Hello,

We supply computing and control courses to schools and colleges, and need a table-top robot arm that students can program from a home computer. Five motions and a gripping hand, please. We expect to take 100 a year.

It should carry 283 g (ten ounces) with the arm level and fully stretched, at least 430 mm from the shoulder to the fingertips. The base must turn through a full circle, half of it in 10 seconds or less. With the hand pointing straight down, it should pick things off the table 300 mm from the base's turning axis. The work is 15 to 80 mm across. The smallest move should shift the fingertips by no more than 2 mm.

The arm stands on ordinary indoor tables. Its base should fit a 200 x 200 mm space, and a student must be able to carry it, so keep it under 5 kg. It should stand unfastened with its load at full reach, whichever way it points.

Our classrooms already have 15 V DC supply units rated 5 A, with a 5.5 x 2.1 mm plug. The arm may draw 40 W. The computer offers eight logic-level output lines and no inputs, on a 10-way ribbon at 2.54 mm pitch.

Students will drive it into things. A stalled motion must not break anything, and one switch has to cut all the drives. Our technicians have hand tools only, and must be able to change a drive part or a circuit board with them.

**Design reasoning**

**What the load asks of each joint**

I start with two links of 190 mm and a hand of about 100 mm, which puts the fingertips about 480 mm from the shoulder. The load's centre lies 95 mm beyond the wrist, so at full stretch it makes 0.283 x 9.81 x 0.475 = 1.3 N m about the shoulder. I allow 0.35 kg for the upper arm, 0.2 kg for the forearm and 0.15 kg for the hand. With their weight the total is 2.8 N m.

The computer has outputs only, so nothing can report a position back. Servo motors would need their own position loops on the arm. Stepper motors can count their own way, open loop. I choose a 56 mm tin-can stepper with 7.5 degree steps, good for 0.075 N m running and 0.11 N m holding. Each weighs about 255 g.

**Keeping the motors out of the arm**

The obvious layout puts a motor near each joint. Even with the elbow, wrist and grip motors all gathered at the elbow, those four add 4 x 0.255 x 9.81 x 0.19 = 1.9 N m. The shoulder drive would then face 4.7 N m.

So five motors ride on the turning shoulder, the sixth hangs in the base, and cords run through the links. Equal drums, idlers and pulleys make the cords act as parallelograms: the forearm keeps its attitude when the upper arm moves. This also shares out the load. The shoulder motor lifts the outer masses only through the upper link: 0.633 x 9.81 x 0.19 for forearm, hand and load, plus 0.33 N m for the upper arm, makes 1.5 N m. The elbow motor has 1.0 N m and the wrist 0.34 N m.

The finger strands pull 196 N together at full grip, on a 7 mm radius at the elbow. That is another 1.4 N m, and with the forearm turned back it adds to the weight. The elbow's worst case is therefore 2.4 N m.

**Reduction**

2.4 N m from 0.075 N m at 85% efficiency needs 38 to 1. One gear pair of 12 to 108 teeth gives only 9. A toothed belt of 14 to 72 ahead of it brings the ratio to 46.3. Each main joint then has 0.075 x 46.3 x 0.85 = 2.95 N m running and 4.3 N m at stall, and turns at 7.5 x 130 / 46.3 = 21 degrees a second. The belt also lets four motors sit outside the cheeks, two on each side, and a fifth between them, while five reduction wheels share one 5 mm spindle.

The large gears are module 0.8 acetal. The base gear is screwed and dowelled under the shoulder's floor, and the shoulder gear to an upper-arm plate. The other four run free on the 7.9 mm shoulder shaft, each in one piece with its cord drum. At 100 arms a year I have them turned and hobbed; the three small mitre gears at the wrist are a bought moulding.

**Cords sized for a stall**

The elbow drum has a 19 mm cord radius, so a stall puts 4.33 / 0.019 = 228 N in an aramid cord that breaks at 600 N. The wrist drums have 14 mm. At full motor torque their 350 N cords would see 309 N, which is too close. A 56 ohm resistor in each wrist motor's common lead cuts that to 91 N. A 27 ohm resistor does the same for the grip: 96 N in each 220 N strand.

Two pairs of wrist cords turn two mitre gears on the pitch axis, which mesh with a third on the hand. Turned alike they pitch the hand; turned oppositely they roll it. The three finger strands pass between two rollers abreast of the pitch axis and through the hollow hand pivot, so pitching hardly changes their length. Each strand bends a finger at root and knuckle, and torsion springs open it again.

**A hollow turntable**

Five motor leads have to follow the shoulder round. A solid pivot would force them round the outside, where a full turn would wind them up. I use a steel column with a 28 mm bore, and the leads hang down it with slack for one turn. The shoulder's ring runs on two rows of 24 loose 5 mm balls, and a threaded ring takes out the play. The price is three pieces with hardened and ground tracks.

**Plates and frame**

The links nest. The cheeks stand 96 mm apart, the upper arm is 69 mm over its plates and the forearm 48 mm, so the elbow can bend 135 degrees either way. The large sheet pieces are 1.52 mm aluminium 5052, about 0.8 kg in all. In steel they would weigh some 1.6 kg more and take the arm past 5 kg. The base floor is steel, because weight is useful there.

Laser cutting and folding suit this volume, since they need no dedicated tools. They ask for relief slots at the fold ends and a bend radius of one thickness. Bearing seats and dowel holes are reamed afterwards. Each link's two plates stand on a folded V-shaped brace, with windows for the cords. They are riveted to it, except the forearm's left plate, which is screwed so that the wrist can be reached. Shafts, bushes and rollers are turned.

**Boards and wiring**

Eight lines cannot switch 24 motor phases directly. I use one as a strobe, three as a motor address and four as phase bits, with a latch for each motor. The interface and driver boards are stacked on the base floor. The supply passes a fuse and one latching switch. No wire enters the links.

**Assembly and service**

The base comes first, then column, balls and the turntable with its motor bracket. The spindle, wheels and belts follow, and the cheeks close them in. The finished arm goes in on the shoulder shaft, its cords are tightened, and the floor with its boards closes the base. To change a shoulder belt, a technician lifts out the arm and takes off one cheek. The floor lowers on four screws, with enough lead to reach the plugs.

**Check against the brief**

- Load at reach: met by calculation, 283 g centred 475 mm out, with the fingertips at about 480 mm and at most 2.4 of 2.95 N m asked of a joint. Torque at the top step rate is to be tested.
- Base: met. Full circle, with a half turn in 180 / 21 = 8.6 s.
- Picking at 300 mm, hand down: met. With the wrist about 105 mm above the table, the links reach some 355 mm out.
- Work size: met. The pads open to 100 mm and close to 9 mm. I estimate 22 N at each fingertip, to be tested.
- Smallest move: met. One step is 0.162 degrees, or 1.4 mm at the fingertips. Repeatability is to be tested, since cord stretch and gear play add to it.
- Space: met. The base is 170 mm wide, and 198 mm deep from the fuse holder to the toes of its floor.
- Mass: met by estimate. I budgeted 3.6 kg, but boards and steel races bring my sum to about 4.1 kg.
- Power: to be measured, since the calculation leaves very little to spare. The windings and resistors take 2.6 A at most from 15 V, 39 W. The transistors' voltage drop makes room for the logic's 0.1 A and about 0.05 A for the relay's coil.
- Supply plug and computer ribbon: met, by a 5.5 x 2.1 mm socket and a 10-way header at 2.54 mm pitch. It takes 1 + 3 + 4 = 8 output lines and no input.
- Stalling: not shown yet. The cords hold by the sums above, but a knot can halve their strength. That leaves a finger strand 110 N for its 96 N, and a single jammed finger takes more than that share. The strands must be stronger or the grip's resistor larger, and all knots are to be tested. The acetal teeth see 4.3 / 0.0432 = 100 N at stall, and their life is to be tested.
- One switch for all drives: met, since it breaks the supply to all six motors.
- Hand-tool service: met for belts, motors and boards, and for the wrist's mitre gears at the price of hitching the cords anew. These gears are pressed on and shut in between the forearm's plates, where rivets on both sides would keep a technician out. So four screws hold the left plate to the brace, and two more to the tie bars. With the cords freed and the two elbow screws out, the forearm draws out of the upper arm and that plate comes off. The gears are stocked ready pressed, two on their pulleys and the third in a complete hand, since it covers the inner finger screws. The drum gears come out once the shoulder shaft is drawn, and are knotted anew. Service stays open for the base gear, shoulder gear and elbow pulley: their dowel holes are reamed together with their plates, so a spare won't fit until both are reamed to a jig.
- Standing free: met by calculation. With the load out on the arm's own side, I estimate the centre of mass 30 mm ahead of the column. Front feet under the front wall would be centred at 38 mm, and the arm would tip at about 360 g, too close to the load. So the floor has two toes that run out 19 mm beyond that wall and carry the feet at 57 mm. A full-width edge would lie in the way of the lowered hand, which passes between the toes. Toward the front the arm tips at 4.1 x 57 / (475 - 57) = 0.56 kg; toward a side, without the base's weight behind it, I estimate 0.45 kg. Reaching back over the top toward the front, it would bear only about 75 g with the feet at 38 mm, or (0.075 x 437 + 4.1 x 19) / 418 = 0.26 kg at 57 mm, and toward a side I estimate less than the full load. So a horn on the right upper plate meets the shoulder's cross bar when the upper arm stands upright, and takes a stalled motor's 4.3 / 0.056 = 77 N. The load then stays within 190 + 95 = 285 mm behind the column. There I estimate 70 kg mm about the column for the shoulder with its motors; forearm, hand and load add 0.2 x 95 + 0.15 x 240 + 0.283 x 285 = 136 kg mm. That puts the centre of mass at most 206 / 4.4 = 47 mm out, within the feet at 57 mm in front and 64 mm at the sides; the balance there is to be tested. Two M4 nuts in the floor can also hold the arm to a bench, against knocks.

Some other weak points stay open. There are no brakes, so the arm sinks when the current is cut. That could trap a student's hand, so a relay on the driver board then shorts two windings in each of the shoulder and elbow motors to slow it, at a small cost in power. How fast it still sinks with its load at full stretch is to be tested; if a hand can't get clear, the shoulder needs a brake or a balance spring. Past 123 degrees of upward elbow bend the wrist cords slide on the rear tie bar, which is why its edges are round. Against wear it still needs a roller, or the elbow a limit in software. The grip drum also has to follow the forearm's attitude, so the student's software must step it along, by a routine that has yet to be written.

design.py (build123d, millimetres) builds the pieces and their assembly, and ends with product, the parts list, where each made piece names the folder of its shop programs. Its other words: bodies: what moves as one, the first standing still; joins: how the copies of a body hold; joints: a tree, each at 0 in the pose drawn; stops: copies that meet at the end of a range; couples: gears, screws, belts and cables; springs: their two ends; cables: drawn only; order: each copy with the way it comes from, and how far; show: about six seconds of the product at work; yearly: how many are made in a year; spec: the ratings, loads, sizes and flows of such a product; drives: what moves each axis; tools: tool points with their payload; tolerances: datums, sizes and fits that matter, by piece. Part 1 of 3:

FILE: design.py
"""RD 5, a five-motion teaching arm. Six stepper motors work base, shoulder, elbow, wrist and fingers by belts, gears and cords."""

from functools import cache
from math import acos, asin, atan2, cos, degrees, hypot, pi, radians, sin, sqrt, tan

from build123d import *


# ---- Pose, in degrees
BASE_TURN = 4.5  # the shoulder on the base
ARM_RISE = 57.5  # the upper arm above level
ELBOW_BEND = -115
WRIST_BEND = 8
HAND_ROLL = 6

# ---- Stock and fits
SHEET = 1.52  # aluminium of base, shoulder and links, bent on a radius of one thickness
THIN = 0.91  # braces and finger plates
LEAD_IN = 0.3
RUN = 0.05  # off the shaft of a running fit
PRESS = 0.05  # on the shaft of a press fit
END_PLAY, SHEET_PLAY = 0.1, 0.35  # between turned faces, and where folded or stacked sheet sets the room
LINK_PLAY = 0.3  # on each side of a link, whose width comes from a folded brace and its paint
M3_CLEAR = 3.4
DOWEL, DOWEL_HOLE = (3, 8), 2.98  # ISO 2338; they carry the torque from each fixed gear or pulley into its plate
CLINCH_HOLE, STUD_HOLE = 4.2, 2.5  # M2.5 or M3 self-clinching nut, and M2.5 flush stud
RIVET_D, RIVET_HOLE = 3, 3.1
CORD, STRAND = 0.8, 0.6  # the elbow's cord, and those of wrist and fingers
ANCHOR_OFFSET, ANCHOR_NECK, ANCHOR_HOLE, ANCHOR_POCKET = 7, 8, 2.5, 5  # a drum's cord hole; the last two in cord diameters
LEAD_D = 3  # a motor's six wires in their sleeve

# ---- Base
BASE_FRONT, BASE_SIZE = 41, 170
BASE_REAR, BASE_MID = BASE_FRONT - BASE_SIZE, BASE_FRONT - BASE_SIZE / 2
BASE_RIM, BASE_EAVES, BASE_TOP, BASE_TOP_WIDTH = 3, 58, 111, 83
TOP_HOLE, TOP_HOLE_AT = 7, (30, 32)
SEAM = 0.1  # between shell and end walls
WALL_FLANGE, WALL_FLANGE_WIDTH, FLOOR_SCREW_AT = 16, 150, (BASE_SIZE / 2 - 10, 55)
FOOT_SIZE, FOOT_H = (6, 20), 3
FOOT_AT = (BASE_SIZE / 2 - FOOT_SIZE[0] / 2, 64)  # under the rear wall; the front feet stand further out, on toes
TOE, TOE_WIDTH = 19, 22  # the floor's two toes run out so far beyond the front wall, against tipping; the lowered hand passes between them
FLOOR_T, FLOOR_LIP, VENT_D, VENT_PITCH = 1.21, 10, 14, (30, 40)  # steel
BENCH_NUT_AT, BENCH_NUT_HOLE = (-62, 22), 5.4  # M4 self-clinching nuts, to hold it to a bench against knocks
PLATE_T, PLATE_WIDTH, PLATE_TOP_WIDTH, PLATE_FOOT, PLATE_EAVES, PLATE_TOP = 0.61, 166, 84, 10, 32, 83
JACK_AT, FUSE_AT, SWITCH_AT, PORT_AT = (54, 66), (36, 84), (-46, 72), (0, 42)  # y and z in the rear wall
SWITCH_CUT, PORT_CUT, PORT_SCREW_PITCH = (19.2, 12.9), (20.8, 9.4), 32
BOARD_SIZE, BOARD_T, BOARD_HOLE_PITCH = (126, 140), 1.6, (114, 128)
LOW_PILLAR, HIGH_PILLAR = 8, 22
CHANNEL_PITCH, MOTOR_PLUG_X, LINK_PLUG_X = 21, -36, 48  # on the boards
SUPPLY_PLUG_AT, PORT_PLUG_AT = (-57, -40), (-50, 0)
RELAY_AT, RELAY_SIZE = (10, 0), (10, 35.5, 9)
PORT_PLUG_SIZE, PORT_PLUG_SET = (8.9, 20.3, 14), 3.1  # a right-angle header: its body lies so far behind the middle of its pins
FLOOR_TOP = FOOT_H + FLOOR_T
INTERFACE_Z = FLOOR_TOP + LOW_PILLAR
DRIVER_Z = INTERFACE_Z + BOARD_T + HIGH_PILLAR

# ---- Column and its two rows of loose balls; heights above the table
COLUMN_FLANGE_D, COLUMN_FLANGE_T, COLUMN_SCREW_R = 72, 2, 30
COLUMN_D, COLUMN_BORE, COLUMN_PILOT, COLUMN_THREAD, COLUMN_PITCH, COLUMN_TOP = 44.5, 28, 32, 33, 1.5, 148
COLUMN_WAIST, WAIST_FILLET, SHELF_Z, PILOT_PLAY = 33, 1.5, 119.5, 0.15
BALL_D, BALLS, TRACK_R, LOWER_TRACK, UPPER_TRACK = 5, 24, 20.6, 125, 139
RACE_R, THREAD_START, ROOT_FILLET, PILOT_FILLET = BALL_D / 2 + 0.03, UPPER_TRACK - 5, 0.8, 0.6
RING_D, RING_BORE, RING_LIP, RING_FLANGE_D, RING_FLANGE_T, RING_SCREW_R = 52, 40, 2, 74, 2.5, 32
ADJUSTER_D, ADJUSTER_LOCK_Z, ADJUSTER_HOLE_R = 48, 144.8, 20.5

# ---- Shoulder
SHOULDER_Z, PAN_Z, PAN_LIP = 238, 132, 11.5
CHEEK_GAP, CHEEK_R, CHEEK_REAR, CHEEK_KNEE_Z, CHEEK_CORNER = 96, 43, -122, 193, 15
CHEEK_IN, CHEEK_OUT = CHEEK_GAP / 2, CHEEK_GAP / 2 + SHEET
CHEEK_SLIT_AT, CHEEK_SLIT = (-78, 228), (16, 1.6)
PAN_SCREW_X, PAN_SCREW_Z = (25, -36, -110), PAN_Z + 7.6
GROMMET_AT, GROMMET_HOLE, GROMMET_BORE = (35, 151), 12, 9  # a motor's plug goes end first through the bare hole
CROSS_BAR_AT, CROSS_BAR_D = (-56, 219), 7.938
SHAFT_D, SPINDLE_D, ELBOW_D = 7.938, 5, 6  # shoulder shaft, reduction spindle and elbow spindle
TAP_DEPTH = 8
SHAFT_PILOT, SHAFT_PILOT_DEPTH, SHAFT_TAP_DEPTH = 5.5, 2, 9  # seat of a DIN 923 M4 shoulder screw, which centres the shaft in its cheek
STUD_SPIGOT = 1.3  # centres the base stud in the base top
BRACKET_FRONT, BRACKET_REAR, BRACKET_FOOT, BRACKET_SCREW_X = -66, -118, 16, (-74, -110)
BRACKET_KNEE_Z, BRACKET_BOSS = 160, 10

# ---- Motors, belts and gears: 14 to 72 by belt, then 12 to 108
MOTOR_D, MOTOR_LENGTH, MOTOR_FLANGE, MOTOR_EAR_PITCH, MOTOR_EAR_ANGLE, MOTOR_SPACING = 56, 31, 1.5, 66, 35, 61
MOTOR_PILOT, MOTOR_SHAFT_D, MOTOR_SHAFT, MOTOR_FLAT, FLAT_START = 10, 4, 20, 0.4, 5
WRIST_SHAFT = 29  # the wrist motors reach past the outer wheels
MOTOR_EAR_HOLE, MOTOR_WINDOW, WASHER_T = 4.3, 12.6, 0.5  # a motor slides 0.6 to tighten its belt, and comes out with its pulley
MOTOR_RUN, MOTOR_HOLD, STEP_ANGLE, STEP_RATE = 0.075, 0.11, 7.5, 130  # N m, degrees and steps a second
SUPPLY_VOLTS, WINDING_OHMS = 15, 47
WRIST_OHMS, GRIP_OHMS = 56, 27  # in these motors' common leads, so that they slip before a tooth or cord is harmed
BELT_PITCH, BELT_WIDTH, BELT_BACK, BELT_SINK = 2.032, 4.76, 0.63, 0.254  # MXL, 3/16 inch
SHORT_BELT, LONG_BELT, PULLEY_TEETH, WHEEL_TEETH = 91, 114, 14, 72
WHEEL_WIDTH, GROOVE_D, GROOVE_DEPTH, PULLEY_FLANGE, PULLEY_HUB, PULLEY_D = 6, 1.191, 0.68, 0.8, 8, 12
MODULE, GEAR_TEETH, PINION_TEETH, SHIFT, BACKLASH, GEAR_FACE = 0.8, 108, 12, 0.4, 0.06, 5
WIDE_FACE = 6  # the shoulder's and the grip's gear, which stand under load
BASE_FACE, ELBOW_FACE, ELBOW_BOSS = 6.5, 6.3, 0.4  # as wide as their pinions reach
PINION_LENGTH, PINION_SHANK, PINION_SHANK_D = 17.5, 7.6, 8
CENTRES = MODULE * (GEAR_TEETH + PINION_TEETH) / 2
RATIO = WHEEL_TEETH / PULLEY_TEETH * GEAR_TEETH / PINION_TEETH
SPINDLE_X = -28
SPINDLE_Z = SHOULDER_Z - sqrt(CENTRES**2 - SPINDLE_X**2)
GRIP_BELT_SLOPE, GRIP_EAR_ANGLE = 19, 55
NYLON_T = 1
HUB_D, GEAR_BOSS, DRUM_WIDTH, DRUM_RIM, DRUM_FLANGE, DRUM_HUB = 14, 0.7, 8.4, 1.5, 1.2, 0.5
ELBOW_CORD_R, WRIST_CORD_R, GRIP_CORD_R = 19, 14, 7  # to the middle of the cord
DRUM_MOUTH, PULLEY_MOUTH = 180, 0  # where the cords leave their holes
GRIP_ANCHOR, GRIP_HOLE, GRIP_POCKET = (9.5, DRUM_MOUTH + 45), 1.5, (4, 3)  # the fingers' strands go through their gear's web to a knot
DRUM_GEAR_LENGTH = GEAR_BOSS + GEAR_FACE + DRUM_WIDTH
GEAR_STAND, GEAR_SCREW_R, PILOT_D, SHAFT_SPACER = 0.7, 18, 12, 9  # shoulder gear on the upper arm

# ---- Links: u runs along a link from its pivot, v across it
LINK, ARM_Y = 190, 3  # the arm lies off centre, beside the shoulder gear
RELIEF = 1.6
UPPER_OUT, UPPER_R, UPPER_END_R, UPPER_FLANGE, UPPER_FLANGE_RUN = 34.5, 39.5, 29, 6.5, (62, 174)
UPPER_FIXINGS = ((62, 21), (80, -19), (91, -22.5), (152, 23))  # of the brace; the third holds the diverter spindle
UPPER_RIVETS, DIVERTER_AT = (*UPPER_FIXINGS[:2], UPPER_FIXINGS[3]), UPPER_FIXINGS[2]
HORN_FACE = CROSS_BAR_AT[1] - SHOULDER_Z + CROSS_BAR_D / 2  # meets the cross bar when the upper arm stands upright
HORN_OUTLINE = ((HORN_FACE, 30), (12, 30), (-7, 61), (HORN_FACE, 61))
DIVERTER_R, DIVERTER_RIM, DIVERTER_LENGTH = 5, 1.3, 8  # they hold the top runs of the wrist cords and the fingers' strands down, out of the tie bar's way
DIVERTER_Y = (-14.4, -5, 11.8)  # where the cords draw them: right wrist, grip, left wrist
FORE_OUT, FORE_R, FORE_END_R, FORE_FLANGE, FORE_FLANGE_RUN = 24, 30, 19.5, 8.5, (14, 175)
FORE_RIVETS = ((38, 19), (82, -10), (104, -10), (151, 14))
FORE_SCREWS = ((38.28, 19.42), (82.28, -9.58), (103.77, -9.55), (150.77, 14.45))  # of the left plate; 0.5 further from the brace's bends than the rivets, to clear the nuts
UPPER_IN, FORE_IN = UPPER_OUT - SHEET, FORE_OUT - SHEET
BRACE_TAB, BRACE_RAIL, BRACE_POST, BRACE_SILL, BRACE_BEND_R, BRACE_END = 3.6, 2.5, 6, 3, 3, 10
UPPER_POST_AT, FORE_POST_AT = 52, 24  # from a brace's apex; beyond them the forearm and the cords pass between the rails
FORE_BRACE_FLANGE, FORE_BRACE_UNDER = 13, 3.5  # the forearm brace's flanges, and how far they end under the plates' top edge
FORE_BRACE_RAIL, FORE_BRACE_MITRE = 2, 8.5  # beside its windows, and the gap between its flanges at the apex
TIE_AT, TIE_WIDTH, TIE_T, TIE_EDGE_R, TIE_SCREW_PITCH, TIE_HOLE = (22, 167), 9.5, 3, 1.4, 36.4, 2.7
ELBOW_PILOT, ELBOW_SCREW_R, ELBOW_GROOVE = 10, 13, 4.5
IDLER_LENGTH, IDLER_GROOVE, IDLER_PLANE = 2 * (FORE_IN - LINK_PLAY - END_PLAY) / 3, 5, 4.3
JOCKEY_AT, JOCKEY_ARM, JOCKEY_ANGLES = (104, 17.5), 12, (-12, 205)  # as the right and the left lever are set
JOCKEY_WIDTH, JOCKEY_T, JOCKEY_SLEEVE, JOCKEY_GROOVE, JOCKEY_PLANE = 6.5, 1.9, 8.2, 1.8, 6  # the last from the lever to the groove's middle
TENSIONER_AT = (108, -ELBOW_CORD_R)  # both plates have this hole; the right one's stays empty
BLOCK_SIDE, BLOCK_EDGE_R, BLOCK_REACH, BLOCK_TAIL, BLOCK_THREAD = 5, 1, 19, 4, 13.5
TENSION_D, TENSION_SCREW, TENSION_HEIGHT = 2.5, 20, BLOCK_SIDE / 2
YOKE_AT, YOKE_LENGTH, YOKE_EYE, YOKE_EYE_D = 32, 10, 3.3, 1.2  # the yoke's back, from the block's fixing
CORD_POST_AT, CORD_POST_NECK, CORD_POST_HEAD = (34, -12), (5.5, 1.6), (8, 2.5)  # across, and height from the plate; the return cord passes over the head

# ---- Wrist: a runs along the hand from the pitch axis
WRIST_BUSH_D, WRIST_BUSH_OUT, WRIST_BUSH_FLANGE, WRIST_PIN_D, WRIST_PIN_END = 13.5, 2.5, 0.8, 6, 5
BEVEL_TEETH, BEVEL_R, BEVEL_TOE, BEVEL_FRONT, BEVEL_BACK, BEVEL_BORE = 30, 15, 0.72, 10.3, 16.3, 9  # module 1 mitre gears
CARRIER_WIDTH, CARRIER_DEPTH, CARRIER_SLOT, CARRIER_TOP, CARRIER_FLOOR, CARRIER_BASE = 19.05, 17.462, 11.5, -8, 5, 10
GUIDE_AT, GUIDE_HOLE = (0, 4.6), 2.48  # abreast of the pitch axis
HAND_PIVOT_D, HAND_PIVOT_BORE, WRIST_FLANGE = 7, 3.2, 0.8
EYELET_BORE, EYELET_SHANK, EYELET_FLANGE, EYELET_SEAT = 2.5, (5, 3), (7, 1), (5.1, 3.2)
CLAMP_NECK, CLAMP_SCREW, CLAMP_DEPTH = 9, 6, 7.3  # a wrist cord's ends are drawn tight through the pulley and clamped
CLAMP_THREAD, CLAMP_TIP = 6.5, (1.5, 1.5)  # the screw's brass tip presses them on the floor of the cord's hole
FLANGE_D, FLANGE_T, FLANGE_HUB, PALM, FLANGE_SCREW_R = 43, 3, 15, 29.5, (10.5, 17.5)

# ---- Fingers: r runs out from the hand's axis
FINGERS, PIN_D, PIN_HEAD = 3, 2.5, (4, 0.6)
ROOT_ROLLER, ROOT_PIVOT, KNUCKLE_ROLLER, KNUCKLE, TIP_RIVET = (9.5, 38), (29, 35), (24, 65), (32, 72), (24, 82)
ROOT_HOOK, KNUCKLE_HOOK, HOOK_HOLE = (37.5, 46), (36, 58), 1
TIP_GAP, PAD_T, FINGER_GAP, CHANNEL_T, CHANNEL_R = 9, 2, 0.2, 1.21, 0.8  # a fingertip is open between its two plates
TIP_IN = TIP_GAP / 2
MIDDLE_IN = TIP_IN + THIN + FINGER_GAP
CHANNEL_IN = MIDDLE_IN + THIN + FINGER_GAP
CHANNEL_SIDE = ((6, PALM), (40, PALM), (40, 37), (10, 43.5), (6, 41))
HEEL = PALM + CHANNEL_T + CHANNEL_R - sqrt(CHANNEL_R**2 - (CHANNEL_R - FINGER_GAP) ** 2)  # meets the channel when the finger is wide open
ROLLER_R, ROLLER_RIM, ROLLER_GROOVE, SLEEVE_D, KNUCKLE_HUB, TIP_SPACER_D = 3, 1.2, 2.6, 4, 5.6, 5
TAIL = KNUCKLE_ROLLER[0] + KNUCKLE_HUB / 2  # the tip's tail meets the roller's hub when the finger's back is straight
HEEL_FACE, TAIL_FACE = ((36.5, HEEL), (39.5, HEEL)), ((TAIL, 69), (TAIL, 63))  # as they lie with the finger wide open
MIDDLE_OUTLINE = ((41, 37), (37.5, 70), (34.5, 76), (29, 76), (19.5, 67), (18.5, 42), (25, 32), (31, 32))  # the heel closes it
TIP_OUTLINE = ((32.5, 62.5), (35.5, 66.5), (36.5, 71), (22.5, 101.5), (20.5, 101.5), (18, 86), (18.5, 77), (20, 72), (25, 71))  # the tail closes it
PAD_OUTLINE = ((17, 87), (27, 87), (21.5, 100), (19.5, 100))
COIL_R, COIL_GAP, HOOK_R = 1.9, 0.1, 1.2
ROOT_WIRE, ROOT_TURNS, ROOT_LEG, ROOT_PRELOAD = 0.7, 8, 8, 73
KNUCKLE_WIRE, KNUCKLE_TURNS, KNUCKLE_LEG, KNUCKLE_PRELOAD = 0.5, 5, 14, 53  # matched to the root's, so that both joints bend alike
FINGER_OPEN, FINGER_SHUT, TIP_CURL = -18, 10, 20  # degrees at root and knuckle; a tip curls on once the work stops its middle link
FINGER_CORD_ARM = 25  # a strand's lever on root and knuckle together

# ---- Standard parts
PAN_HEAD = {2: (4, 1.6), 2.5: (5, 2.1), 3: (5.6, 2.4), 4: (8, 3.1)}  # ISO 7045: across, high
PITCH = {2: 0.4, 2.5: 0.45, 3: 0.5, 4: 0.7}
CAP_HEAD = {2.5: (4.5, 2), 3: (5.5, 2.5)}  # ISO 4762: across, key
NUT = {2.5: (5, 2), 8: (13, 4), 12: (18, 6)}  # across flats, high
CLIP = {1.9: (4.5, 0.5), 3.2: (7, 0.6), 5: (11, 0.7)}  # DIN 6799, by groove: across, thick


# ---- Sizes that follow
def polar(r, angle, about=(0, 0)):
    return (about[0] + r * cos(radians(angle)), about[1] + r * sin(radians(angle)))


def swung(points, about, angle):
    return [polar(apart(about, p), heading(about, p) + angle, about) for p in points]


def heading(a, b):
    return degrees(atan2(b[1] - a[1], b[0] - a[0]))


def apart(a, b):
    return hypot(b[0] - a[0], b[1] - a[1])


def tip_r(teeth):
    """Outside radius of a toothed-belt wheel."""
    return teeth * BELT_PITCH / (2 * pi) - BELT_SINK


def belt_centres(teeth):
    """Distance from motor to wheel at which a belt of so many teeth is taut."""
    straight = (teeth - (WHEEL_TEETH + PULLEY_TEETH) / 2) * BELT_PITCH
    return (straight + sqrt(straight**2 - 8 * (tip_r(WHEEL_TEETH) - tip_r(PULLEY_TEETH)) ** 2)) / 4


def taper(r0, r1):
    """Angle at which a link's edges close in."""
    return degrees(asin((r0 - r1) / LINK))


def edge_frame(r0, r1, side):
    """On a link's top (1) or bottom (-1) edge, where it leaves the first round end: X along the edge."""
    return Rot(0, 0, -side * taper(r0, r1)) * Pos(0, side * r0)


def brace_legs(rivets):
    """A brace's apex on its inner face, and the heading of each leg from there."""
    first, second = heading(rivets[1], rivets[0]), heading(rivets[2], rivets[3])
    a, b = polar(BRACE_TAB, first + 90, rivets[1]), polar(BRACE_TAB, second - 90, rivets[2])
    back = apart(a, b) * sin(radians(heading(a, b) - second)) / sin(radians(first - second))
    return polar(back, first, a), first, second


SPINDLE_AT, SHAFT_AT = (SPINDLE_X, SPINDLE_Z), (0, SHOULDER_Z)
MOTOR_Z = SPINDLE_Z - sqrt(belt_centres(SHORT_BELT) ** 2 - (MOTOR_SPACING / 2) ** 2)
FRONT_MOTOR, REAR_MOTOR = (SPINDLE_X + MOTOR_SPACING / 2, MOTOR_Z), (SPINDLE_X - MOTOR_SPACING / 2, MOTOR_Z)
GRIP_MOTOR = polar(belt_centres(LONG_BELT), 180 + GRIP_BELT_SLOPE, SPINDLE_AT)
BASE_MOTOR_X = -CENTRES - belt_centres(SHORT_BELT)
OUTER_PINION = CHEEK_IN - NYLON_T - END_PLAY  # y of the shank's end
INNER_PINION = OUTER_PINION - PINION_LENGTH - END_PLAY
BRACKET_Y = INNER_PINION - PINION_LENGTH - END_PLAY - NYLON_T  # the face that carries the grip motor
GRIP_PINION = BRACKET_Y - SHEET - NYLON_T - END_PLAY - PINION_LENGTH
SPINDLE_SPACER = GRIP_PINION + INNER_PINION - PINION_LENGTH - 2 * END_PLAY
BELT_PLANE = PINION_SHANK - WHEEL_WIDTH / 2  # from the shank's end
BELT_REACH = CHEEK_OUT - OUTER_PINION + BELT_PLANE  # from a motor's flange
WRIST_REACH, GRIP_REACH = BELT_REACH + OUTER_PINION - INNER_PINION, BRACKET_Y - GRIP_PINION - BELT_PLANE
BRACKET_SCREW_Y = BRACKET_Y + BRACKET_FOOT - 7
BASE_PINION_Z = BASE_TOP - SHEET + BELT_REACH - BELT_PLANE
BASE_GEAR_Z = LOWER_TRACK - RING_LIP
SHOULDER_GEAR_BOSS = CHEEK_IN + ARM_Y - UPPER_OUT - GEAR_STAND - WIDE_FACE - SHAFT_SPACER - END_PLAY - LINK_PLAY
ELBOW_GEAR_Y, LEFT_GEAR_Y, GRIP_GEAR_Y = (ARM_Y + UPPER_IN - END_PLAY - k * (DRUM_GEAR_LENGTH + END_PLAY) for k in range(3))
RIGHT_GEAR_Y = GRIP_GEAR_Y - 2 * DRUM_GEAR_LENGTH - END_PLAY
WRIST_PULLEY_BACK = FORE_IN - WRIST_BUSH_FLANGE - END_PLAY
HOOK_TIP = MIDDLE_IN + THIN + 0.5
SPINDLE_LENGTH, DIVERTER_SPAN = 2 * CHEEK_OUT, 2 * (UPPER_IN - THIN)
RING_DOWELS = [polar(RING_SCREW_R, angle) for angle in (90, 270)]
GEAR_DOWELS, ELBOW_DOWELS = ([polar(r, angle) for angle in (120, 240)] for r in (GEAR_SCREW_R, ELBOW_SCREW_R))
BENCH_NUTS = [(BENCH_NUT_AT[0], s * BENCH_NUT_AT[1]) for s in (1, -1)]
FEET = [(x, s * FOOT_AT[1]) for x in (FOOT_AT[0] + TOE, -FOOT_AT[0]) for s in (1, -1)]
DRUM_PLANE, ELBOW_PLANE = ((back + DRUM_GEAR_LENGTH - DRUM_FLANGE - DRUM_HUB) / 2 for back in (GEAR_BOSS + GEAR_FACE, ELBOW_BOSS + ELBOW_FACE))
WRIST_Y = (BEVEL_BACK + WRIST_PULLEY_BACK) / 2


# ---- Sketches and picks that several pieces share
def stepped(bore, start, *steps):
    """Half section of a turned piece along Z: its bore, where it starts, then each step's diameter and end."""
    points, z = [(bore / 2, start)], start
    for d, end in steps:
        points += [(d / 2, z), (d / 2, end)]
        z = end
    with BuildSketch(Plane.XZ) as section:
        Polygon(*points, (bore / 2, z), align=None)
    return section.sketch


def ends(builder):
    """The round edges of both end faces."""
    groups = builder.edges().filter_by(GeomType.CIRCLE).group_by(Axis.Z)
    return groups[0] + groups[-1]


def rim(builder, d, z):
    """The round edge of that diameter at that height."""
    return [e for e in builder.edges().filter_by(GeomType.CIRCLE) if abs(e.radius - d / 2) < 1e-3 and abs(e.arc_center.Z - z) < 1e-3]


def fold(rise, t=SHEET, r=SHEET):
    """Section of a square flange: the bend starts at the origin, on the sheet's outer face, runs out along X and rises along Y."""
    with BuildSketch() as section:
        with Locations((0, r + t)):
            Circle(r + t)
            Circle(r, mode=Mode.SUBTRACT)
        Rectangle(r + t, r + t, align=Align.MIN, mode=Mode.INTERSECT)
        with Locations((r, r + t)):
            Rectangle(t, rise - r - t, align=Align.MIN)
    return section.sketch


def flange_section(start, outward, up, rise, t=SHEET, r=SHEET):
    return Plane(start, x_dir=outward, z_dir=Vector(outward).cross(Vector(up))) * fold(rise, t, r)


@cache
def spur(teeth, shift):
    """Outline of a 20 degree involute gear, with a tooth on X."""
    pitch_r = MODULE * teeth / 2
    base_r, root, tip = pitch_r * cos(radians(20)), pitch_r - MODULE * (1.25 - shift), pitch_r + MODULE * (1 + shift)
    involute = lambda r: tan(acos(base_r / r)) - acos(base_r / r)
    half = lambda r: degrees((MODULE * (pi / 2 + 2 * shift * tan(radians(20))) - BACKLASH) / (2 * pitch_r) + involute(pitch_r) - involute(max(r, base_r)))
    flank = (root, (root + tip) / 2, tip)
    with BuildLine() as tooth:
        ThreePointArc(*(polar(r, -half(r)) for r in flank))
        ThreePointArc(*(polar(tip, s * half(tip)) for s in (-1, 0, 1)))
        ThreePointArc(*(polar(r, half(r)) for r in flank[::-1]))
        Line(polar(root, half(root)), polar(root, 360 / teeth - half(root)))
    with BuildSketch() as outline:
        add(Face(Wire([edge.rotate(Axis.Z, k * 360 / teeth) for k in range(teeth) for edge in tooth.edges()])))
    return outline.sketch


def belt_teeth(teeth):
    """Outline of a wheel for an MXL belt, with a tooth on X."""
    with BuildSketch() as outline:
        Circle(tip_r(teeth))
        with PolarLocations(tip_r(teeth) - GROOVE_DEPTH + GROOVE_D / 2, teeth, 180 / teeth):
            Circle(GROOVE_D / 2, mode=Mode.SUBTRACT)
    return outline.sketch


def stadium(r0, r1, length):
    """Two round ends along X and the tangents between them."""
    side = degrees(acos((r0 - r1) / length))
    with BuildSketch() as outline:
        with BuildLine():
            first = ThreePointArc(polar(r0, side), (-r0, 0), polar(r0, -side))
            last = ThreePointArc(polar(r1, -side, (length, 0)), (length + r1, 0), polar(r1, side, (length, 0)))
            Line(first @ 1, last @ 0)
            Line(last @ 1, first @ 0)
        make_face()
    return outline.sketch


def gable(inset):
    """The base's section, so far inside its outer face. It is open below."""
    slope = atan2(BASE_TOP - BASE_EAVES, (BASE_SIZE - BASE_TOP_WIDTH) / 2)
    eaves = (BASE_SIZE / 2 - inset, BASE_EAVES - inset * tan(pi / 4 - slope / 2))
    top = (BASE_TOP_WIDTH / 2 - inset * tan(slope / 2), BASE_TOP - inset)
    with BuildSketch() as outline:
        Polygon((eaves[0], BASE_RIM), eaves, top, (-top[0], top[1]), (-eaves[0], eaves[1]), (-eaves[0], BASE_RIM), align=None)
        fillet([v for v in outline.vertices() if v.Y > BASE_RIM + 1], 2 * SHEET - inset)
    return outline.sketch


def ears(centre, angle):
    return [polar(MOTOR_EAR_PITCH / 2, angle + turn, centre) for turn in (0, 180)]


def corners(x, y):
    return [(i * x, j * y) for i in (1, -1) for j in (1, -1)]


# ---- Base
def make_base_shell():
    with BuildPart() as shell:
        extrude(Plane.YZ.offset(BASE_REAR) * (gable(0) - gable(SHEET)), BASE_SIZE, dir=(1, 0, 0))
        with BuildSketch(Plane.XY.offset(BASE_TOP)):
            Circle((COLUMN_PILOT + PILOT_PLAY) / 2)
            with PolarLocations(COLUMN_SCREW_R, 4, 45):
                Circle(CLINCH_HOLE / 2)
            with Locations(*ears((BASE_MOTOR_X, 0), 90)):
                Circle(CLINCH_HOLE / 2)
            with Locations((BASE_MOTOR_X, 0)):
                Circle(MOTOR_WINDOW / 2)
            with Locations((-CENTRES, 0)):
                Circle(SPINDLE_D / 2)
            with Locations(*corners(*TOP_HOLE_AT)[:2]):
                Circle(TOP_HOLE / 2)
        extrude(amount=-SHEET, mode=Mode.SUBTRACT)
    return shell.part


def make_front_wall():
    """The outer face lies on Z = 0 and Y is the height above the table. The flange carries the floor."""
    seat, bend = FLOOR_TOP, 2 * SHEET
    with BuildPart() as wall:
        with BuildSketch():
            add(gable(SHEET + SEAM))
            Rectangle(WALL_FLANGE_WIDTH + 2 * RELIEF, seat + bend + 1, align=(Align.CENTER, Align.MIN), mode=Mode.SUBTRACT)
            with Locations((0, seat + bend)):
                Rectangle(WALL_FLANGE_WIDTH, 2, align=(Align.CENTER, Align.MIN))
        extrude(amount=SHEET)
        extrude(flange_section((-WALL_FLANGE_WIDTH / 2, seat + bend, 0), (0, -1, 0), (0, 0, 1), WALL_FLANGE), WALL_FLANGE_WIDTH, dir=(1, 0, 0))
        with Locations(*[Location((s * FLOOR_SCREW_AT[1], seat, BASE_SIZE / 2 - FLOOR_SCREW_AT[0]), (90, 0, 0)) for s in (1, -1)]):
            Hole(CLINCH_HOLE / 2, SHEET)
    return wall.part


def make_rear_wall():
    with BuildPart() as wall:
        add(make_front_wall())
        with BuildSketch():  # supply socket, fuse, switch and computer port
            with Locations(JACK_AT):
                Circle(8.3 / 2)
            with Locations(FUSE_AT):
                Circle(12.3 / 2)
            with Locations(SWITCH_AT):
                Rectangle(*SWITCH_CUT)
            with Locations(PORT_AT):
                Rectangle(*PORT_CUT)
                with GridLocations(PORT_SCREW_PITCH, 0, 2, 1):
                    Circle(M3_CLEAR / 2)
        extrude(amount=SHEET, mode=Mode.SUBTRACT)
    return wall.part


def make_front_plate():
    half, top = PLATE_WIDTH / 2, PLATE_TOP_WIDTH / 2
    with BuildPart() as plate:
        with BuildSketch() as outline:
            Polygon((half, PLATE_FOOT), (half, PLATE_EAVES), (top, PLATE_TOP), (-top, PLATE_TOP), (-half, PLATE_EAVES), (-half, PLATE_FOOT), align=None)
            fillet(outline.vertices(), 1)
        extrude(amount=PLATE_T)
    return plate.part


def make_base_floor():
    """Perforated pan that carries the boards. Its ends run out under the walls' flanges and take the feet, the front ones on two toes beyond the wall."""
    length, width = BASE_SIZE - 2 * SHEET - 1, BASE_SIZE - 2 * SHEET - 4 * FLOOR_T - 1
    with BuildPart() as floor:
        with BuildSketch():
            Rectangle(length, width)
            RectangleRounded(BASE_SIZE, WALL_FLANGE_WIDTH, 1)
            with Locations(*[(BASE_SIZE / 2, s * FOOT_AT[1]) for s in (1, -1)]):
                RectangleRounded(2 * TOE, TOE_WIDTH, 2)
            with Locations(*BENCH_NUTS):
                Circle(BENCH_NUT_HOLE / 2, mode=Mode.SUBTRACT)
            with GridLocations(*VENT_PITCH, 4, 3):
                Circle(VENT_D / 2, mode=Mode.SUBTRACT)
            with Locations(*corners(*FLOOR_SCREW_AT)):
                Circle(M3_CLEAR / 2, mode=Mode.SUBTRACT)
            with GridLocations(*BOARD_HOLE_PITCH, 2, 2):
                Circle(M3_CLEAR / 2, mode=Mode.SUBTRACT)
        extrude(amount=FLOOR_T)
        for s in (1, -1):
            extrude(flange_section((-length / 2, s * width / 2, 0), (0, s, 0), (0, 0, 1), FLOOR_LIP, FLOOR_T, FLOOR_T), length, dir=(1, 0, 0))
    return floor.part


def make_board():
    """Bare outline of the interface board and of the driver board."""
    with BuildPart() as board:
        with BuildSketch():
            Rectangle(*BOARD_SIZE)
            with GridLocations(*BOARD_HOLE_PITCH, 2, 2):
                Circle(1.6, mode=Mode.SUBTRACT)
        extrude(amount=BOARD_T)
    return board.part


def make_interface_board():
    return make_board()


def make_driver_board():
    with BuildPart() as board:
        add(make_board())
        with Locations(SUPPLY_PLUG_AT), GridLocations(0, 3.96, 1, 2):  # JST VH
            Hole(0.85)
    return board.part


def make_column(stock=0):
    """Case-hardened and ground at the ball track; stock is what the grinder takes off."""
    race = RACE_R - stock
    cone = 2 * (TRACK_R - race)
    with BuildPart() as column:
        revolve(stepped(COLUMN_BORE, BASE_TOP - SHEET, (COLUMN_PILOT, BASE_TOP), (COLUMN_FLANGE_D, BASE_TOP + COLUMN_FLANGE_T), (COLUMN_WAIST, SHELF_Z), (COLUMN_D, LOWER_TRACK - race),
                        (cone, LOWER_TRACK + 2), (COLUMN_THREAD, THREAD_START - 3.5), (COLUMN_THREAD - 2.2, THREAD_START), (COLUMN_THREAD, COLUMN_TOP)), Axis.Z)
        fillet(rim(column, cone, LOWER_TRACK - race), race)
        fillet(rim(column, COLUMN_THREAD, LOWER_TRACK + 2), ROOT_FILLET)
        fillet(rim(column, COLUMN_WAIST, BASE_TOP + COLUMN_FLANGE_T) + rim(column, COLUMN_WAIST, SHELF_Z), WAIST_FILLET)
        chamfer(rim(column, COLUMN_THREAD, COLUMN_TOP), 1)
        chamfer(rim(column, COLUMN_BORE, COLUMN_TOP) + rim(column, COLUMN_BORE, BASE_TOP - SHEET), 0.6)
        chamfer(rim(column, COLUMN_PILOT, BASE_TOP - SHEET), LEAD_IN)
        with Locations((0, 0, BASE_TOP + COLUMN_FLANGE_T)), PolarLocations(COLUMN_SCREW_R, 4, 45):
            Hole(M3_CLEAR / 2, COLUMN_FLANGE_T)
    return column.part


def make_bearing_ring(stock=0):
    race = RACE_R - stock
    cup, bottom, top, seat = 2 * (TRACK_R + race), LOWER_TRACK - RING_LIP, UPPER_TRACK + RING_LIP, PAN_Z + SHEET
    with BuildPart() as ring:
        revolve(stepped(RING_BORE, bottom, (RING_D - RUN + 2 * stock, seat - stock), (RING_FLANGE_D, seat + RING_FLANGE_T), (RING_D, top)), Axis.Z)
        for mouth, floor in ((bottom, LOWER_TRACK + race), (top, UPPER_TRACK - race)):
            with Locations((0, 0, (mouth + floor) / 2)):
                Cylinder(cup / 2, abs(mouth - floor), mode=Mode.SUBTRACT)
            fillet(rim(ring, cup, floor), race)
        fillet(rim(ring, RING_D, seat + RING_FLANGE_T), ROOT_FILLET)
        fillet(rim(ring, RING_D - RUN + 2 * stock, seat - stock), PILOT_FILLET - stock)
        chamfer(ends(ring), LEAD_IN)
        with Locations((0, 0, seat + RING_FLANGE_T)), PolarLocations(RING_SCREW_R, 4, 45):
            Hole(M3_CLEAR / 2, RING_FLANGE_T + stock)
    return ring.part


def make_adjusting_ring(stock=0):
    race = RACE_R - stock
    cone = 2 * (TRACK_R - race)
    with BuildPart() as ring:
        revolve(stepped(COLUMN_THREAD, UPPER_TRACK - 1, (cone, UPPER_TRACK + race), (ADJUSTER_D, COLUMN_TOP)), Axis.Z)
        fillet(rim(ring, cone, UPPER_TRACK + race), race)
        chamfer(ends(ring), LEAD_IN)
        with Locations((0, 0, COLUMN_TOP)), PolarLocations(ADJUSTER_HOLE_R, 2, 45):  # for a pin spanner
            Hole(1.5, 3)
        with Locations(Location((0, ADJUSTER_D / 2, ADJUSTER_LOCK_Z), (-90, 0, 0))):  # M3 set screw
            Hole(1.5, 10)
    return ring.part


def make_base_gear():
    height = PAN_Z - BASE_GEAR_Z
    with BuildPart() as gear:
        extrude(spur(GEAR_TEETH, -SHIFT), BASE_FACE)
        Cylinder(RING_FLANGE_D / 2, height, align=(Align.CENTER, Align.CENTER, Align.MIN))
        Hole(RING_D / 2)
        chamfer(rim(gear, RING_D, 0) + rim(gear, RING_D, height), LEAD_IN)
        with PolarLocations(RING_SCREW_R, 4, 45):  # M3
            Hole(1.5)
        with Locations(*RING_DOWELS):
            Hole(DOWEL_HOLE / 2)
    return gear.part


def make_base_stud():
    """Spindle of the base's reduction wheel. With its screw out and the shoulder turned round, it lifts and slides clear for a change of belt."""
    flange = BASE_PINION_Z - END_PLAY - BASE_TOP
    groove = flange + PINION_LENGTH + 2 * END_PLAY
    clip_end = groove + CLIP[3.2][1] + RUN
    with BuildPart() as stud:
        revolve(stepped(0, -STUD_SPIGOT, (SPINDLE_D - RUN, 0), (12, flange), (SPINDLE_D - RUN, groove), (3.2, clip_end), (SPINDLE_D - RUN, clip_end + 0.8)), Axis.Z)
        chamfer(ends(stud), LEAD_IN)
        with Locations(Location((0, 0, -STUD_SPIGOT), (180, 0, 0))):  # M3
            Hole(1.5, TAP_DEPTH)
            Hole((3 - PITCH[3]) / 2, TAP_DEPTH + 3 * PITCH[3])
    return stud.part


# ---- Shoulder
def make_shoulder_pan():
    bend = 2 * SHEET
    front, rear, half = CHEEK_R - bend, CHEEK_REAR + bend, CHEEK_IN - bend
    with BuildPart() as pan:
        with BuildSketch():
            with Locations(((front + rear) / 2, 0)):
                Rectangle(front - rear, 2 * half)
                with Locations(*corners((front - rear) / 2, half)):
                    Rectangle(RELIEF, RELIEF, mode=Mode.SUBTRACT)
            Circle(RING_D / 2 + PILOT_FILLET + 0.1, mode=Mode.SUBTRACT)
            with PolarLocations(RING_SCREW_R, 4, 45):
                Circle(M3_CLEAR / 2, mode=Mode.SUBTRACT)
            with Locations(*RING_DOWELS):
                Circle(DOWEL_HOLE / 2, mode=Mode.SUBTRACT)
            with Locations(*[(x, BRACKET_SCREW_Y) for x in BRACKET_SCREW_X]):
                Circle(M3_CLEAR / 2, mode=Mode.SUBTRACT)
        extrude(amount=SHEET)
        for s in (1, -1):
            extrude(flange_section((rear + RELIEF / 2, s * half, 0), (0, s, 0), (0, 0, 1), PAN_LIP), front - rear - RELIEF, dir=(1, 0, 0))
            extrude(flange_section((front if s > 0 else rear, RELIEF / 2 - half, 0), (s, 0, 0), (0, 0, 1), PAN_LIP), 2 * half - RELIEF, dir=(0, 1, 0))
        with Locations(*[Location((x, 0, PAN_SCREW_Z - PAN_Z), (90, 0, 0)) for x in PAN_SCREW_X]):
            Hole(CLINCH_HOLE / 2)
    return pan.part


def make_left_cheek():
    """X runs forward from the column, and Y is the height above the table."""
    knee = (CHEEK_REAR, CHEEK_KNEE_Z)
    crest = polar(CHEEK_R, heading(knee, SHAFT_AT) + degrees(asin(CHEEK_R / apart(knee, SHAFT_AT))) + 90, SHAFT_AT)
    with BuildPart() as cheek:
        with BuildSketch() as outline:
            with BuildLine():
                Polyline(crest, knee, (CHEEK_REAR, PAN_Z), (CHEEK_R, PAN_Z), (CHEEK_R, SHOULDER_Z))
                ThreePointArc((CHEEK_R, SHOULDER_Z), (0, SHOULDER_Z + CHEEK_R), crest)
            make_face()
            fillet(outline.vertices().sort_by_distance((*knee, 0))[0], CHEEK_CORNER)
            fillet(outline.vertices().group_by(Axis.Y)[0], 1.5)
            with Locations(SHAFT_AT):
                Circle(SHAFT_PILOT / 2, mode=Mode.SUBTRACT)
            with Locations(SPINDLE_AT):
                Circle(SPINDLE_D / 2, mode=Mode.SUBTRACT)
            with Locations(CROSS_BAR_AT, *[(x, PAN_SCREW_Z) for x in PAN_SCREW_X]):
                Circle(M3_CLEAR / 2, mode=Mode.SUBTRACT)
            for motor in (FRONT_MOTOR, REAR_MOTOR):
                with Locations(motor):
                    Circle(MOTOR_WINDOW / 2, mode=Mode.SUBTRACT)
                with Locations(*ears(motor, MOTOR_EAR_ANGLE)):
                    Circle(CLINCH_HOLE / 2, mode=Mode.SUBTRACT)
            with Locations(GROMMET_AT):
                Circle(GROMMET_HOLE / 2, mode=Mode.SUBTRACT)
        extrude(amount=SHEET)
    return cheek.part


def make_right_cheek():
    with BuildPart() as cheek:
        add(make_left_cheek())
        with BuildSketch():
            with Locations(CHEEK_SLIT_AT):
                SlotOverall(*CHEEK_SLIT)
        extrude(amount=SHEET, mode=Mode.SUBTRACT)
    return cheek.part


def make_motor_bracket():
    """Carries the fifth motor between the cheeks and the middle of the reduction spindle, and stands on the shoulder pan."""
    foot = PAN_Z + 3 * SHEET
    with BuildPart() as bracket:
        with BuildSketch() as outline:
            lugs = [polar(BRACKET_BOSS, angle, at) for at, angle in ((SPINDLE_AT, -30), (SPINDLE_AT, 40), (CROSS_BAR_AT, 50), (CROSS_BAR_AT, 120))]
            Polygon((BRACKET_REAR, foot), (BRACKET_FRONT, foot), (BRACKET_FRONT, BRACKET_KNEE_Z), *lugs, (BRACKET_REAR, GRIP_MOTOR[1] + 10), align=None)
            fillet([v for v in outline.vertices() if v.Y > foot + 1], 4)
            with Locations(CROSS_BAR_AT):
                Circle(CROSS_BAR_D / 2 + 0.2, mode=Mode.SUBTRACT)
            with Locations(SPINDLE_AT):
                Circle(SPINDLE_D / 2, mode=Mode.SUBTRACT)
            with Locations(GRIP_MOTOR):
                Circle(MOTOR_WINDOW / 2, mode=Mode.SUBTRACT)
            with Locations(*ears(GRIP_MOTOR, GRIP_EAR_ANGLE)):
                Circle(CLINCH_HOLE / 2, mode=Mode.SUBTRACT)
        extrude(amount=SHEET)
        extrude(flange_section((BRACKET_REAR, foot, SHEET), (0, -1, 0), (0, 0, -1), BRACKET_FOOT), BRACKET_FRONT - BRACKET_REAR, dir=(1, 0, 0))
        with Locations(*[Location((x, PAN_Z + SHEET, BRACKET_Y - BRACKET_SCREW_Y), (90, 0, 0)) for x in BRACKET_SCREW_X]):
            Hole(CLINCH_HOLE / 2, SHEET)
    return bracket.part


def tapped_rod(d, length, thread, depth=TAP_DEPTH, seat=None):
    """A rod that is tapped at both ends. seat: across and deep, of a counterbore."""
    with BuildPart() as rod:
        Cylinder(d / 2, length, align=(Align.CENTER, Align.CENTER, Align.MIN))
        chamfer(ends(rod), 0.2 if d < 6 else LEAD_IN)
        with Locations(Location((0, 0, length)), Location((0, 0, 0), (180, 0, 0))):
            Hole(thread / 2, depth)
            Hole((thread - PITCH[thread]) / 2, depth + 3 * PITCH[thread])
            if seat:
                Hole(seat[0] / 2, seat[1])
    return rod.part


def make_shoulder_shaft():
    return tapped_rod(SHAFT_D - RUN, CHEEK_GAP, 4, SHAFT_TAP_DEPTH, (SHAFT_PILOT, SHAFT_PILOT_DEPTH))


def make_reduction_spindle():
    """It lies in reamed holes of both cheeks and of the motor bracket. With a cheek off, the wheels and belts of that side slide off it."""
    return tapped_rod(SPINDLE_D - RUN, SPINDLE_LENGTH, 3)


def make_diverter_spindle():
    """Screwed between two tabs of the upper brace."""
    return tapped_rod(SPINDLE_D - RUN, DIVERTER_SPAN, 3)


def make_cross_bar():
    return tapped_rod(CROSS_BAR_D, CHEEK_GAP, 3)


def make_elbow_spindle():
    return tapped_rod(ELBOW_D - RUN, 2 * UPPER_IN, 3)


def bush(bore, *steps, start=0, edge=LEAD_IN):
    with BuildPart() as part:
        revolve(stepped(bore, start, *steps), Axis.Z)
        chamfer(ends(part), edge)
    return part.part


def make_spindle_spacer():
    return bush(SPINDLE_D + 0.1, (9, SPINDLE_SPACER))


def make_shaft_spacer():
    return bush(8, (HUB_D, SHAFT_SPACER))


def make_shoulder_bush():
    return bush(SHAFT_D, (PILOT_D + PRESS, 0), (HUB_D + 1, CHEEK_IN - ARM_Y - UPPER_OUT - LINK_PLAY), start=-SHEET)


def make_pinion():
    with BuildPart() as pinion:
        revolve(stepped(0, 0, (PINION_SHANK_D + PRESS, PINION_SHANK)), Axis.Z)  # knurled into its wheel
        extrude(Plane.XY.offset(PINION_SHANK) * spur(PINION_TEETH, SHIFT), PINION_LENGTH - PINION_SHANK, dir=(0, 0, 1))
        Hole(SPINDLE_D / 2)
        chamfer(rim(pinion, PINION_SHANK_D + PRESS, 0) + rim(pinion, SPINDLE_D, 0) + rim(pinion, SPINDLE_D, PINION_LENGTH), LEAD_IN)
    return pinion.part


def make_reduction_wheel():
    with BuildPart() as wheel:
        extrude(belt_teeth(WHEEL_TEETH), WHEEL_WIDTH)
        Hole(PINION_SHANK_D / 2)
        chamfer(rim(wheel, PINION_SHANK_D, 0) + rim(wheel, PINION_SHANK_D, WHEEL_WIDTH), LEAD_IN)
    return wheel.part


def make_shoulder_gear():
    """Z = 0 bears on the upper arm's right plate."""
    top = GEAR_STAND + WIDE_FACE + SHOULDER_GEAR_BOSS
    with BuildPart() as gear:
        extrude(Plane.XY.offset(GEAR_STAND) * spur(GEAR_TEETH, -SHIFT), WIDE_FACE, dir=(0, 0, 1))
        revolve(stepped(0, -SHEET, (PILOT_D - RUN, 0), (2 * GEAR_SCREW_R + 10, GEAR_STAND), (HUB_D, top)), Axis.Z)
        Hole(SHAFT_D / 2)
        chamfer(rim(gear, SHAFT_D, top) + rim(gear, SHAFT_D, -SHEET) + rim(gear, PILOT_D - RUN, -SHEET), LEAD_IN)
        with PolarLocations(GEAR_SCREW_R, 3, 60):  # M3
            Hole(1.5)
        with Locations(*GEAR_DOWELS):
            Hole(DOWEL_HOLE / 2)
    return gear.part


def anchor_line(cord_r, cord, z, mouth):
    """The cord's hole runs through a drum past its bore: the mouth, which lies at that angle in the groove, the way in, and the length."""
    floor = cord_r - cord / 2
    slant = asin(ANCHOR_OFFSET / floor)
    return Vector(*polar(floor, mouth), z), Vector(polar(1, mouth + 180 + degrees(slant))), 2 * floor * cos(slant)


def drilled(d, depth):
    """The room of a blind hole, with the drill's point. It goes down from Z = 0."""
    with BuildPart() as room:
        with BuildSketch(Plane.XZ):
            Polygon((0, 0), (0, -depth - d / 2 / tan(radians(59))), (d / 2, -depth), (d / 2, 0), align=None)
        revolve(axis=Axis.Z)
    return room.part


def anchor(cord_r, cord, z, mouth, neck=ANCHOR_NECK):
    """The room of that hole. The cord's ends are threaded through and knotted together, and the knot sinks into the wide end."""
    start, inward, length = anchor_line(cord_r, cord, z, mouth)
    with BuildPart() as room:
        revolve(stepped(0, -4, (ANCHOR_HOLE * cord, neck), (ANCHOR_POCKET * cord, length + 4)), Axis.Z)
        with Locations((0, 0, neck)):  # the drill's point
            Cone(0, ANCHOR_POCKET * cord / 2, ANCHOR_POCKET * cord / 2 / tan(radians(59)), align=(Align.CENTER, Align.CENTER, Align.MAX))
    return Location(Plane(start, z_dir=inward)) * room.part


def drum_gear(cord_r, cord, face, cord_hole, boss=GEAR_BOSS):
    """A large gear in one with its cord drum."""
    back, core, flange, end = boss + face, 2 * cord_r - cord, 2 * (cord_r + DRUM_RIM) + 2, DRUM_GEAR_LENGTH - DRUM_HUB
    with BuildPart() as gear:
        extrude(Plane.XY.offset(boss) * spur(GEAR_TEETH, -SHIFT), face, dir=(0, 0, 1))
        revolve(stepped(0, 0, (HUB_D, back), (core, end - DRUM_FLANGE), (flange, end), (HUB_D, DRUM_GEAR_LENGTH)), Axis.Z)
        Hole(SHAFT_D / 2)
        chamfer(rim(gear, SHAFT_D, 0) + rim(gear, SHAFT_D, DRUM_GEAR_LENGTH), LEAD_IN)
        add(cord_hole, mode=Mode.SUBTRACT)
    return gear.part


def make_elbow_gear():
    return drum_gear(ELBOW_CORD_R, CORD, ELBOW_FACE, anchor(ELBOW_CORD_R, CORD, ELBOW_PLANE, DRUM_MOUTH), ELBOW_BOSS)


def make_wrist_gear():
    return drum_gear(WRIST_CORD_R, STRAND, GEAR_FACE, anchor(WRIST_CORD_R, STRAND, DRUM_PLANE, DRUM_MOUTH))


def make_grip_gear():
    """Its small drum gives the fingers their pull from little torque, and their strands little lever on the elbow."""
    with BuildPart() as cord_hole:
        with Locations(Location((*polar(*GRIP_ANCHOR), GEAR_BOSS), (180, 0, 0))):
            add(drilled(*GRIP_POCKET))
            add(drilled(GRIP_HOLE, WIDE_FACE + 1))
    return drum_gear(GRIP_CORD_R, STRAND, WIDE_FACE, cord_hole.part)


# ---- Links
def link_plate(r0, r1, side, run, flange, inward, holes):
    """The outer face lies on Z = 0; the sheet and its flange, on the top (1) or bottom (-1) edge, go to the side of Z named by inward."""
    edge, bend = edge_frame(r0, r1, side), 2 * SHEET
    with BuildPart() as plate:
        with BuildSketch():
            add(stadium(r0, r1, LINK))
            with Locations(edge):
                with Locations((sum(run) / 2, 0)):
                    Rectangle(run[1] - run[0], 2 * bend, mode=Mode.SUBTRACT)
                with Locations((run[0] - RELIEF / 2, 0), (run[1] + RELIEF / 2, 0)):
                    SlotCenterToCenter(2 * bend, RELIEF, rotation=90, mode=Mode.SUBTRACT)
            for d, places in holes:
                with Locations(*places):
                    Circle(d / 2, mode=Mode.SUBTRACT)
        extrude(amount=inward * SHEET)
        extrude(edge * flange_section((run[0], -side * bend, 0), (0, side, 0), (0, 0, inward), flange), run[1] - run[0], dir=edge.x_axis.direction)
    return plate.part


def upper_plate(inward, *holes):
    return link_plate(UPPER_R, UPPER_END_R, -1, UPPER_FLANGE_RUN, UPPER_FLANGE, inward, [(PILOT_D, [(0, 0)]), (M3_CLEAR, [(LINK, 0), DIVERTER_AT]), (RIVET_HOLE, UPPER_RIVETS), *holes])


GEAR_SCREWS = [polar(GEAR_SCREW_R, 60 + 120 * k) for k in range(3)]
ELBOW_SCREWS = [polar(ELBOW_SCREW_R, 60 + 120 * k) for k in range(3)]


def make_right_upper_plate():
    """Its horn stops the arm at the cross bar."""
    with BuildPart() as plate:
        add(upper_plate(-1, (M3_CLEAR, GEAR_SCREWS), (DOWEL_HOLE, GEAR_DOWELS)))
        with BuildSketch() as horn:
            Polygon(*HORN_OUTLINE, align=None)
            fillet([v for v in horn.vertices() if v.Y > UPPER_R], 2)
        extrude(amount=SHEET, dir=(0, 0, -1))
    return plate.part


def make_left_upper_plate():
    return upper_plate(1)

def fore_plate(inward, *holes):
    with BuildPart() as plate:
        add(link_plate(FORE_R, FORE_END_R, 1, FORE_FLANGE_RUN, FORE_FLANGE, inward,
                       [(ELBOW_PILOT, [(0, 0)]), (WRIST_BUSH_D, [(LINK, 0)]), (STUD_HOLE, [JOCKEY_AT]), (TIE_HOLE, [TENSIONER_AT]), *holes]))
        with Locations(edge_frame(FORE_R, FORE_END_R, 1)):
            with Locations(*[Location((u, 0, inward * (FORE_OUT - TIE_SCREW_PITCH / 2)), (-90, 0, 0)) for u in TIE_AT]):
                Hole(TIE_HOLE / 2, SHEET)
    return plate.part


def make_right_forearm_plate():
    return fore_plate(-1, (RIVET_HOLE, FORE_RIVETS))


def make_left_forearm_plate():
    return fore_plate(1, (M3_CLEAR, [*ELBOW_SCREWS, CORD_POST_AT, *FORE_SCREWS]), (DOWEL_HOLE, ELBOW_DOWELS))


def brace(rivets, inside, post_at, sill=BRACE_POST, rail=BRACE_RAIL, flange=None):
    """A strip with two windows for the cords, folded to a V, with a tab at each rivet or a flange all along each leg. The second leg ends as a fork."""
    apex, *headings = brace_legs(rivets)
    half, half_angle = inside - 2 * THIN, (headings[0] - headings[1]) / 2
    tangent = BRACE_BEND_R / tan(radians(half_angle))
    centre = polar(BRACE_BEND_R / sin(radians(half_angle)), headings[1] + half_angle, apex)
    with BuildPart() as strip:
        with BuildSketch(Plane.XY.offset(-half)):
            with Locations(centre):
                Circle(BRACE_BEND_R + THIN)
                Circle(BRACE_BEND_R, mode=Mode.SUBTRACT)
            Polygon(centre, polar(20, headings[0] + 90, centre), polar(20, headings[1] + half_angle + 180, centre), polar(20, headings[1] - 90, centre), align=None, mode=Mode.INTERSECT)
        extrude(amount=2 * half)
        for angle, way, pair, post in ((headings[0], -1, rivets[1::-1], None), (headings[1], 1, rivets[2:], post_at)):
            leg = Location(Plane((*apex, 0), x_dir=(*polar(1, angle), 0), z_dir=(*polar(way, angle + 90), 0)))
            tabs = [sqrt(apart(apex, rivet) ** 2 - BRACE_TAB**2) for rivet in pair]
            end = tabs[1] + (BRACE_TAB + 1 if post else BRACE_END)
            windows = [(tangent + sill, post - BRACE_POST / 2), (post + BRACE_POST / 2, end + 5)] if post else [(tangent + BRACE_POST, end - BRACE_POST)]
            with BuildSketch(leg):
                with Locations((tangent, 0)):
                    Rectangle(end - tangent, 2 * half, align=(Align.MIN, Align.CENTER))
                for start, stop in windows:
                    with Locations((start, 0)):
                        RectangleRounded(stop - start, 2 * (half - rail), 1, align=(Align.MIN, Align.CENTER), mode=Mode.SUBTRACT)
            extrude(amount=-THIN)
            for start, stop in [(tabs[0] - BRACE_TAB, end)] if flange else [(at - BRACE_TAB, at + BRACE_TAB) for at in tabs]:
                for s in (1, -1):
                    section = flange_section((start, s * half, -THIN), (0, s, 0), (0, 0, 1), THIN + (flange or 2 * BRACE_TAB), THIN, THIN)
                    extrude(leg * section, stop - start, dir=leg.x_axis.direction)
        with Locations(*rivets):
            Hole(RIVET_HOLE / 2)
    return strip.part


def make_upper_brace():
    return brace(UPPER_FIXINGS, UPPER_IN, UPPER_POST_AT, BRACE_SILL)


def make_forearm_brace():
    """Its broad flanges lie on the plates; they are mitred at the apex, and cut off under the plates' top edge."""
    apex, *headings = brace_legs(FORE_RIVETS)
    with BuildPart() as strip:
        add(brace(FORE_RIVETS, FORE_IN, FORE_POST_AT, rail=FORE_BRACE_RAIL, flange=FORE_BRACE_FLANGE))
        with BuildSketch():
            with Locations(edge_frame(FORE_R, FORE_END_R, 1) * Pos(0, -FORE_BRACE_UNDER)):
                Rectangle(LINK, FORE_R, align=Align.MIN)
            with Locations(Pos(*apex) * Rot(0, 0, sum(headings) / 2) * Pos(BRACE_POST, 0)):
                Rectangle(2 * FORE_BRACE_FLANGE, FORE_BRACE_MITRE, align=(Align.MIN, Align.CENTER))
        extrude(amount=FORE_OUT, both=True, mode=Mode.SUBTRACT)
        with Locations(*[(*at, THIN - FORE_IN) for at in FORE_SCREWS]):  # nuts for the left plate's screws
            Hole(CLINCH_HOLE / 2, THIN)
    return strip.part


def make_tie_bar():
    """Round-edged flat bar: the wrist cords slide on the rear one at the very end of the elbow's upward bend."""
    with BuildPart() as bar:
        with BuildSketch(Plane.XZ), Locations((0, TIE_T / 2)):
            RectangleRounded(TIE_WIDTH, TIE_T, TIE_EDGE_R)
        extrude(amount=FORE_IN - SHEET, both=True)
        with GridLocations(0, TIE_SCREW_PITCH, 1, 2):  # M2.5
            Hole(1.25)
    return bar.part


def make_elbow_bush():
    return bush(ELBOW_D, (ELBOW_PILOT + PRESS, 0), (HUB_D, UPPER_IN - FORE_OUT - LINK_PLAY), start=-SHEET)


def make_elbow_pulley():
    """Z = 0 bears on the outside of the forearm's left plate."""
    flange, back = 2 * (ELBOW_CORD_R + DRUM_RIM), ELBOW_GROOVE + 2
    with BuildPart() as pulley:
        add(bush(ELBOW_D, (ELBOW_PILOT - RUN, 0), (flange, 1), (2 * ELBOW_CORD_R - CORD, back - 1), (flange, back), (HUB_D, UPPER_IN - FORE_OUT - LINK_PLAY), start=-SHEET))
        with PolarLocations(ELBOW_SCREW_R, 3, 60):  # M3
            Hole(1.5)
        with Locations(*ELBOW_DOWELS):
            Hole(DOWEL_HOLE / 2)
    return pulley.part


def elbow_idler(cord_r, cord):
    flange, near, far = 2 * (cord_r + DRUM_RIM), IDLER_PLANE - IDLER_GROOVE / 2, IDLER_PLANE + IDLER_GROOVE / 2
    return bush(ELBOW_D, (ELBOW_PILOT + 2, near - DRUM_FLANGE), (flange, near), (2 * cord_r - cord, far), (flange, far + DRUM_FLANGE), (ELBOW_PILOT + 2, IDLER_LENGTH))


def make_idler():
    return elbow_idler(WRIST_CORD_R, STRAND)


def make_grip_idler():
    return elbow_idler(GRIP_CORD_R, STRAND)


def make_diverter_pulley():
    """It floats along its spindle with the cord."""
    half, flange = DIVERTER_LENGTH / 2, 2 * (DIVERTER_R + DIVERTER_RIM)
    return bush(SPINDLE_D, (flange, DRUM_FLANGE - half), (2 * DIVERTER_R, half - DRUM_FLANGE), (flange, half), start=-half)


def make_jockey_lever():
    """Swung in and clamped, it takes up a wrist cord's slack."""
    with BuildPart() as lever:
        with BuildSketch():
            with Locations((JOCKEY_ARM / 2, 0)):
                SlotCenterToCenter(JOCKEY_ARM, JOCKEY_WIDTH)
            Circle(TIE_HOLE / 2, mode=Mode.SUBTRACT)
            with Locations((JOCKEY_ARM, 0)):  # M2
                Circle(1, mode=Mode.SUBTRACT)
        extrude(amount=JOCKEY_T)
    return lever.part


def make_jockey_sleeve():
    """Z = 0 bears on the lever."""
    return bush(2.1, (SLEEVE_D - RUN, JOCKEY_SLEEVE), edge=0.15)
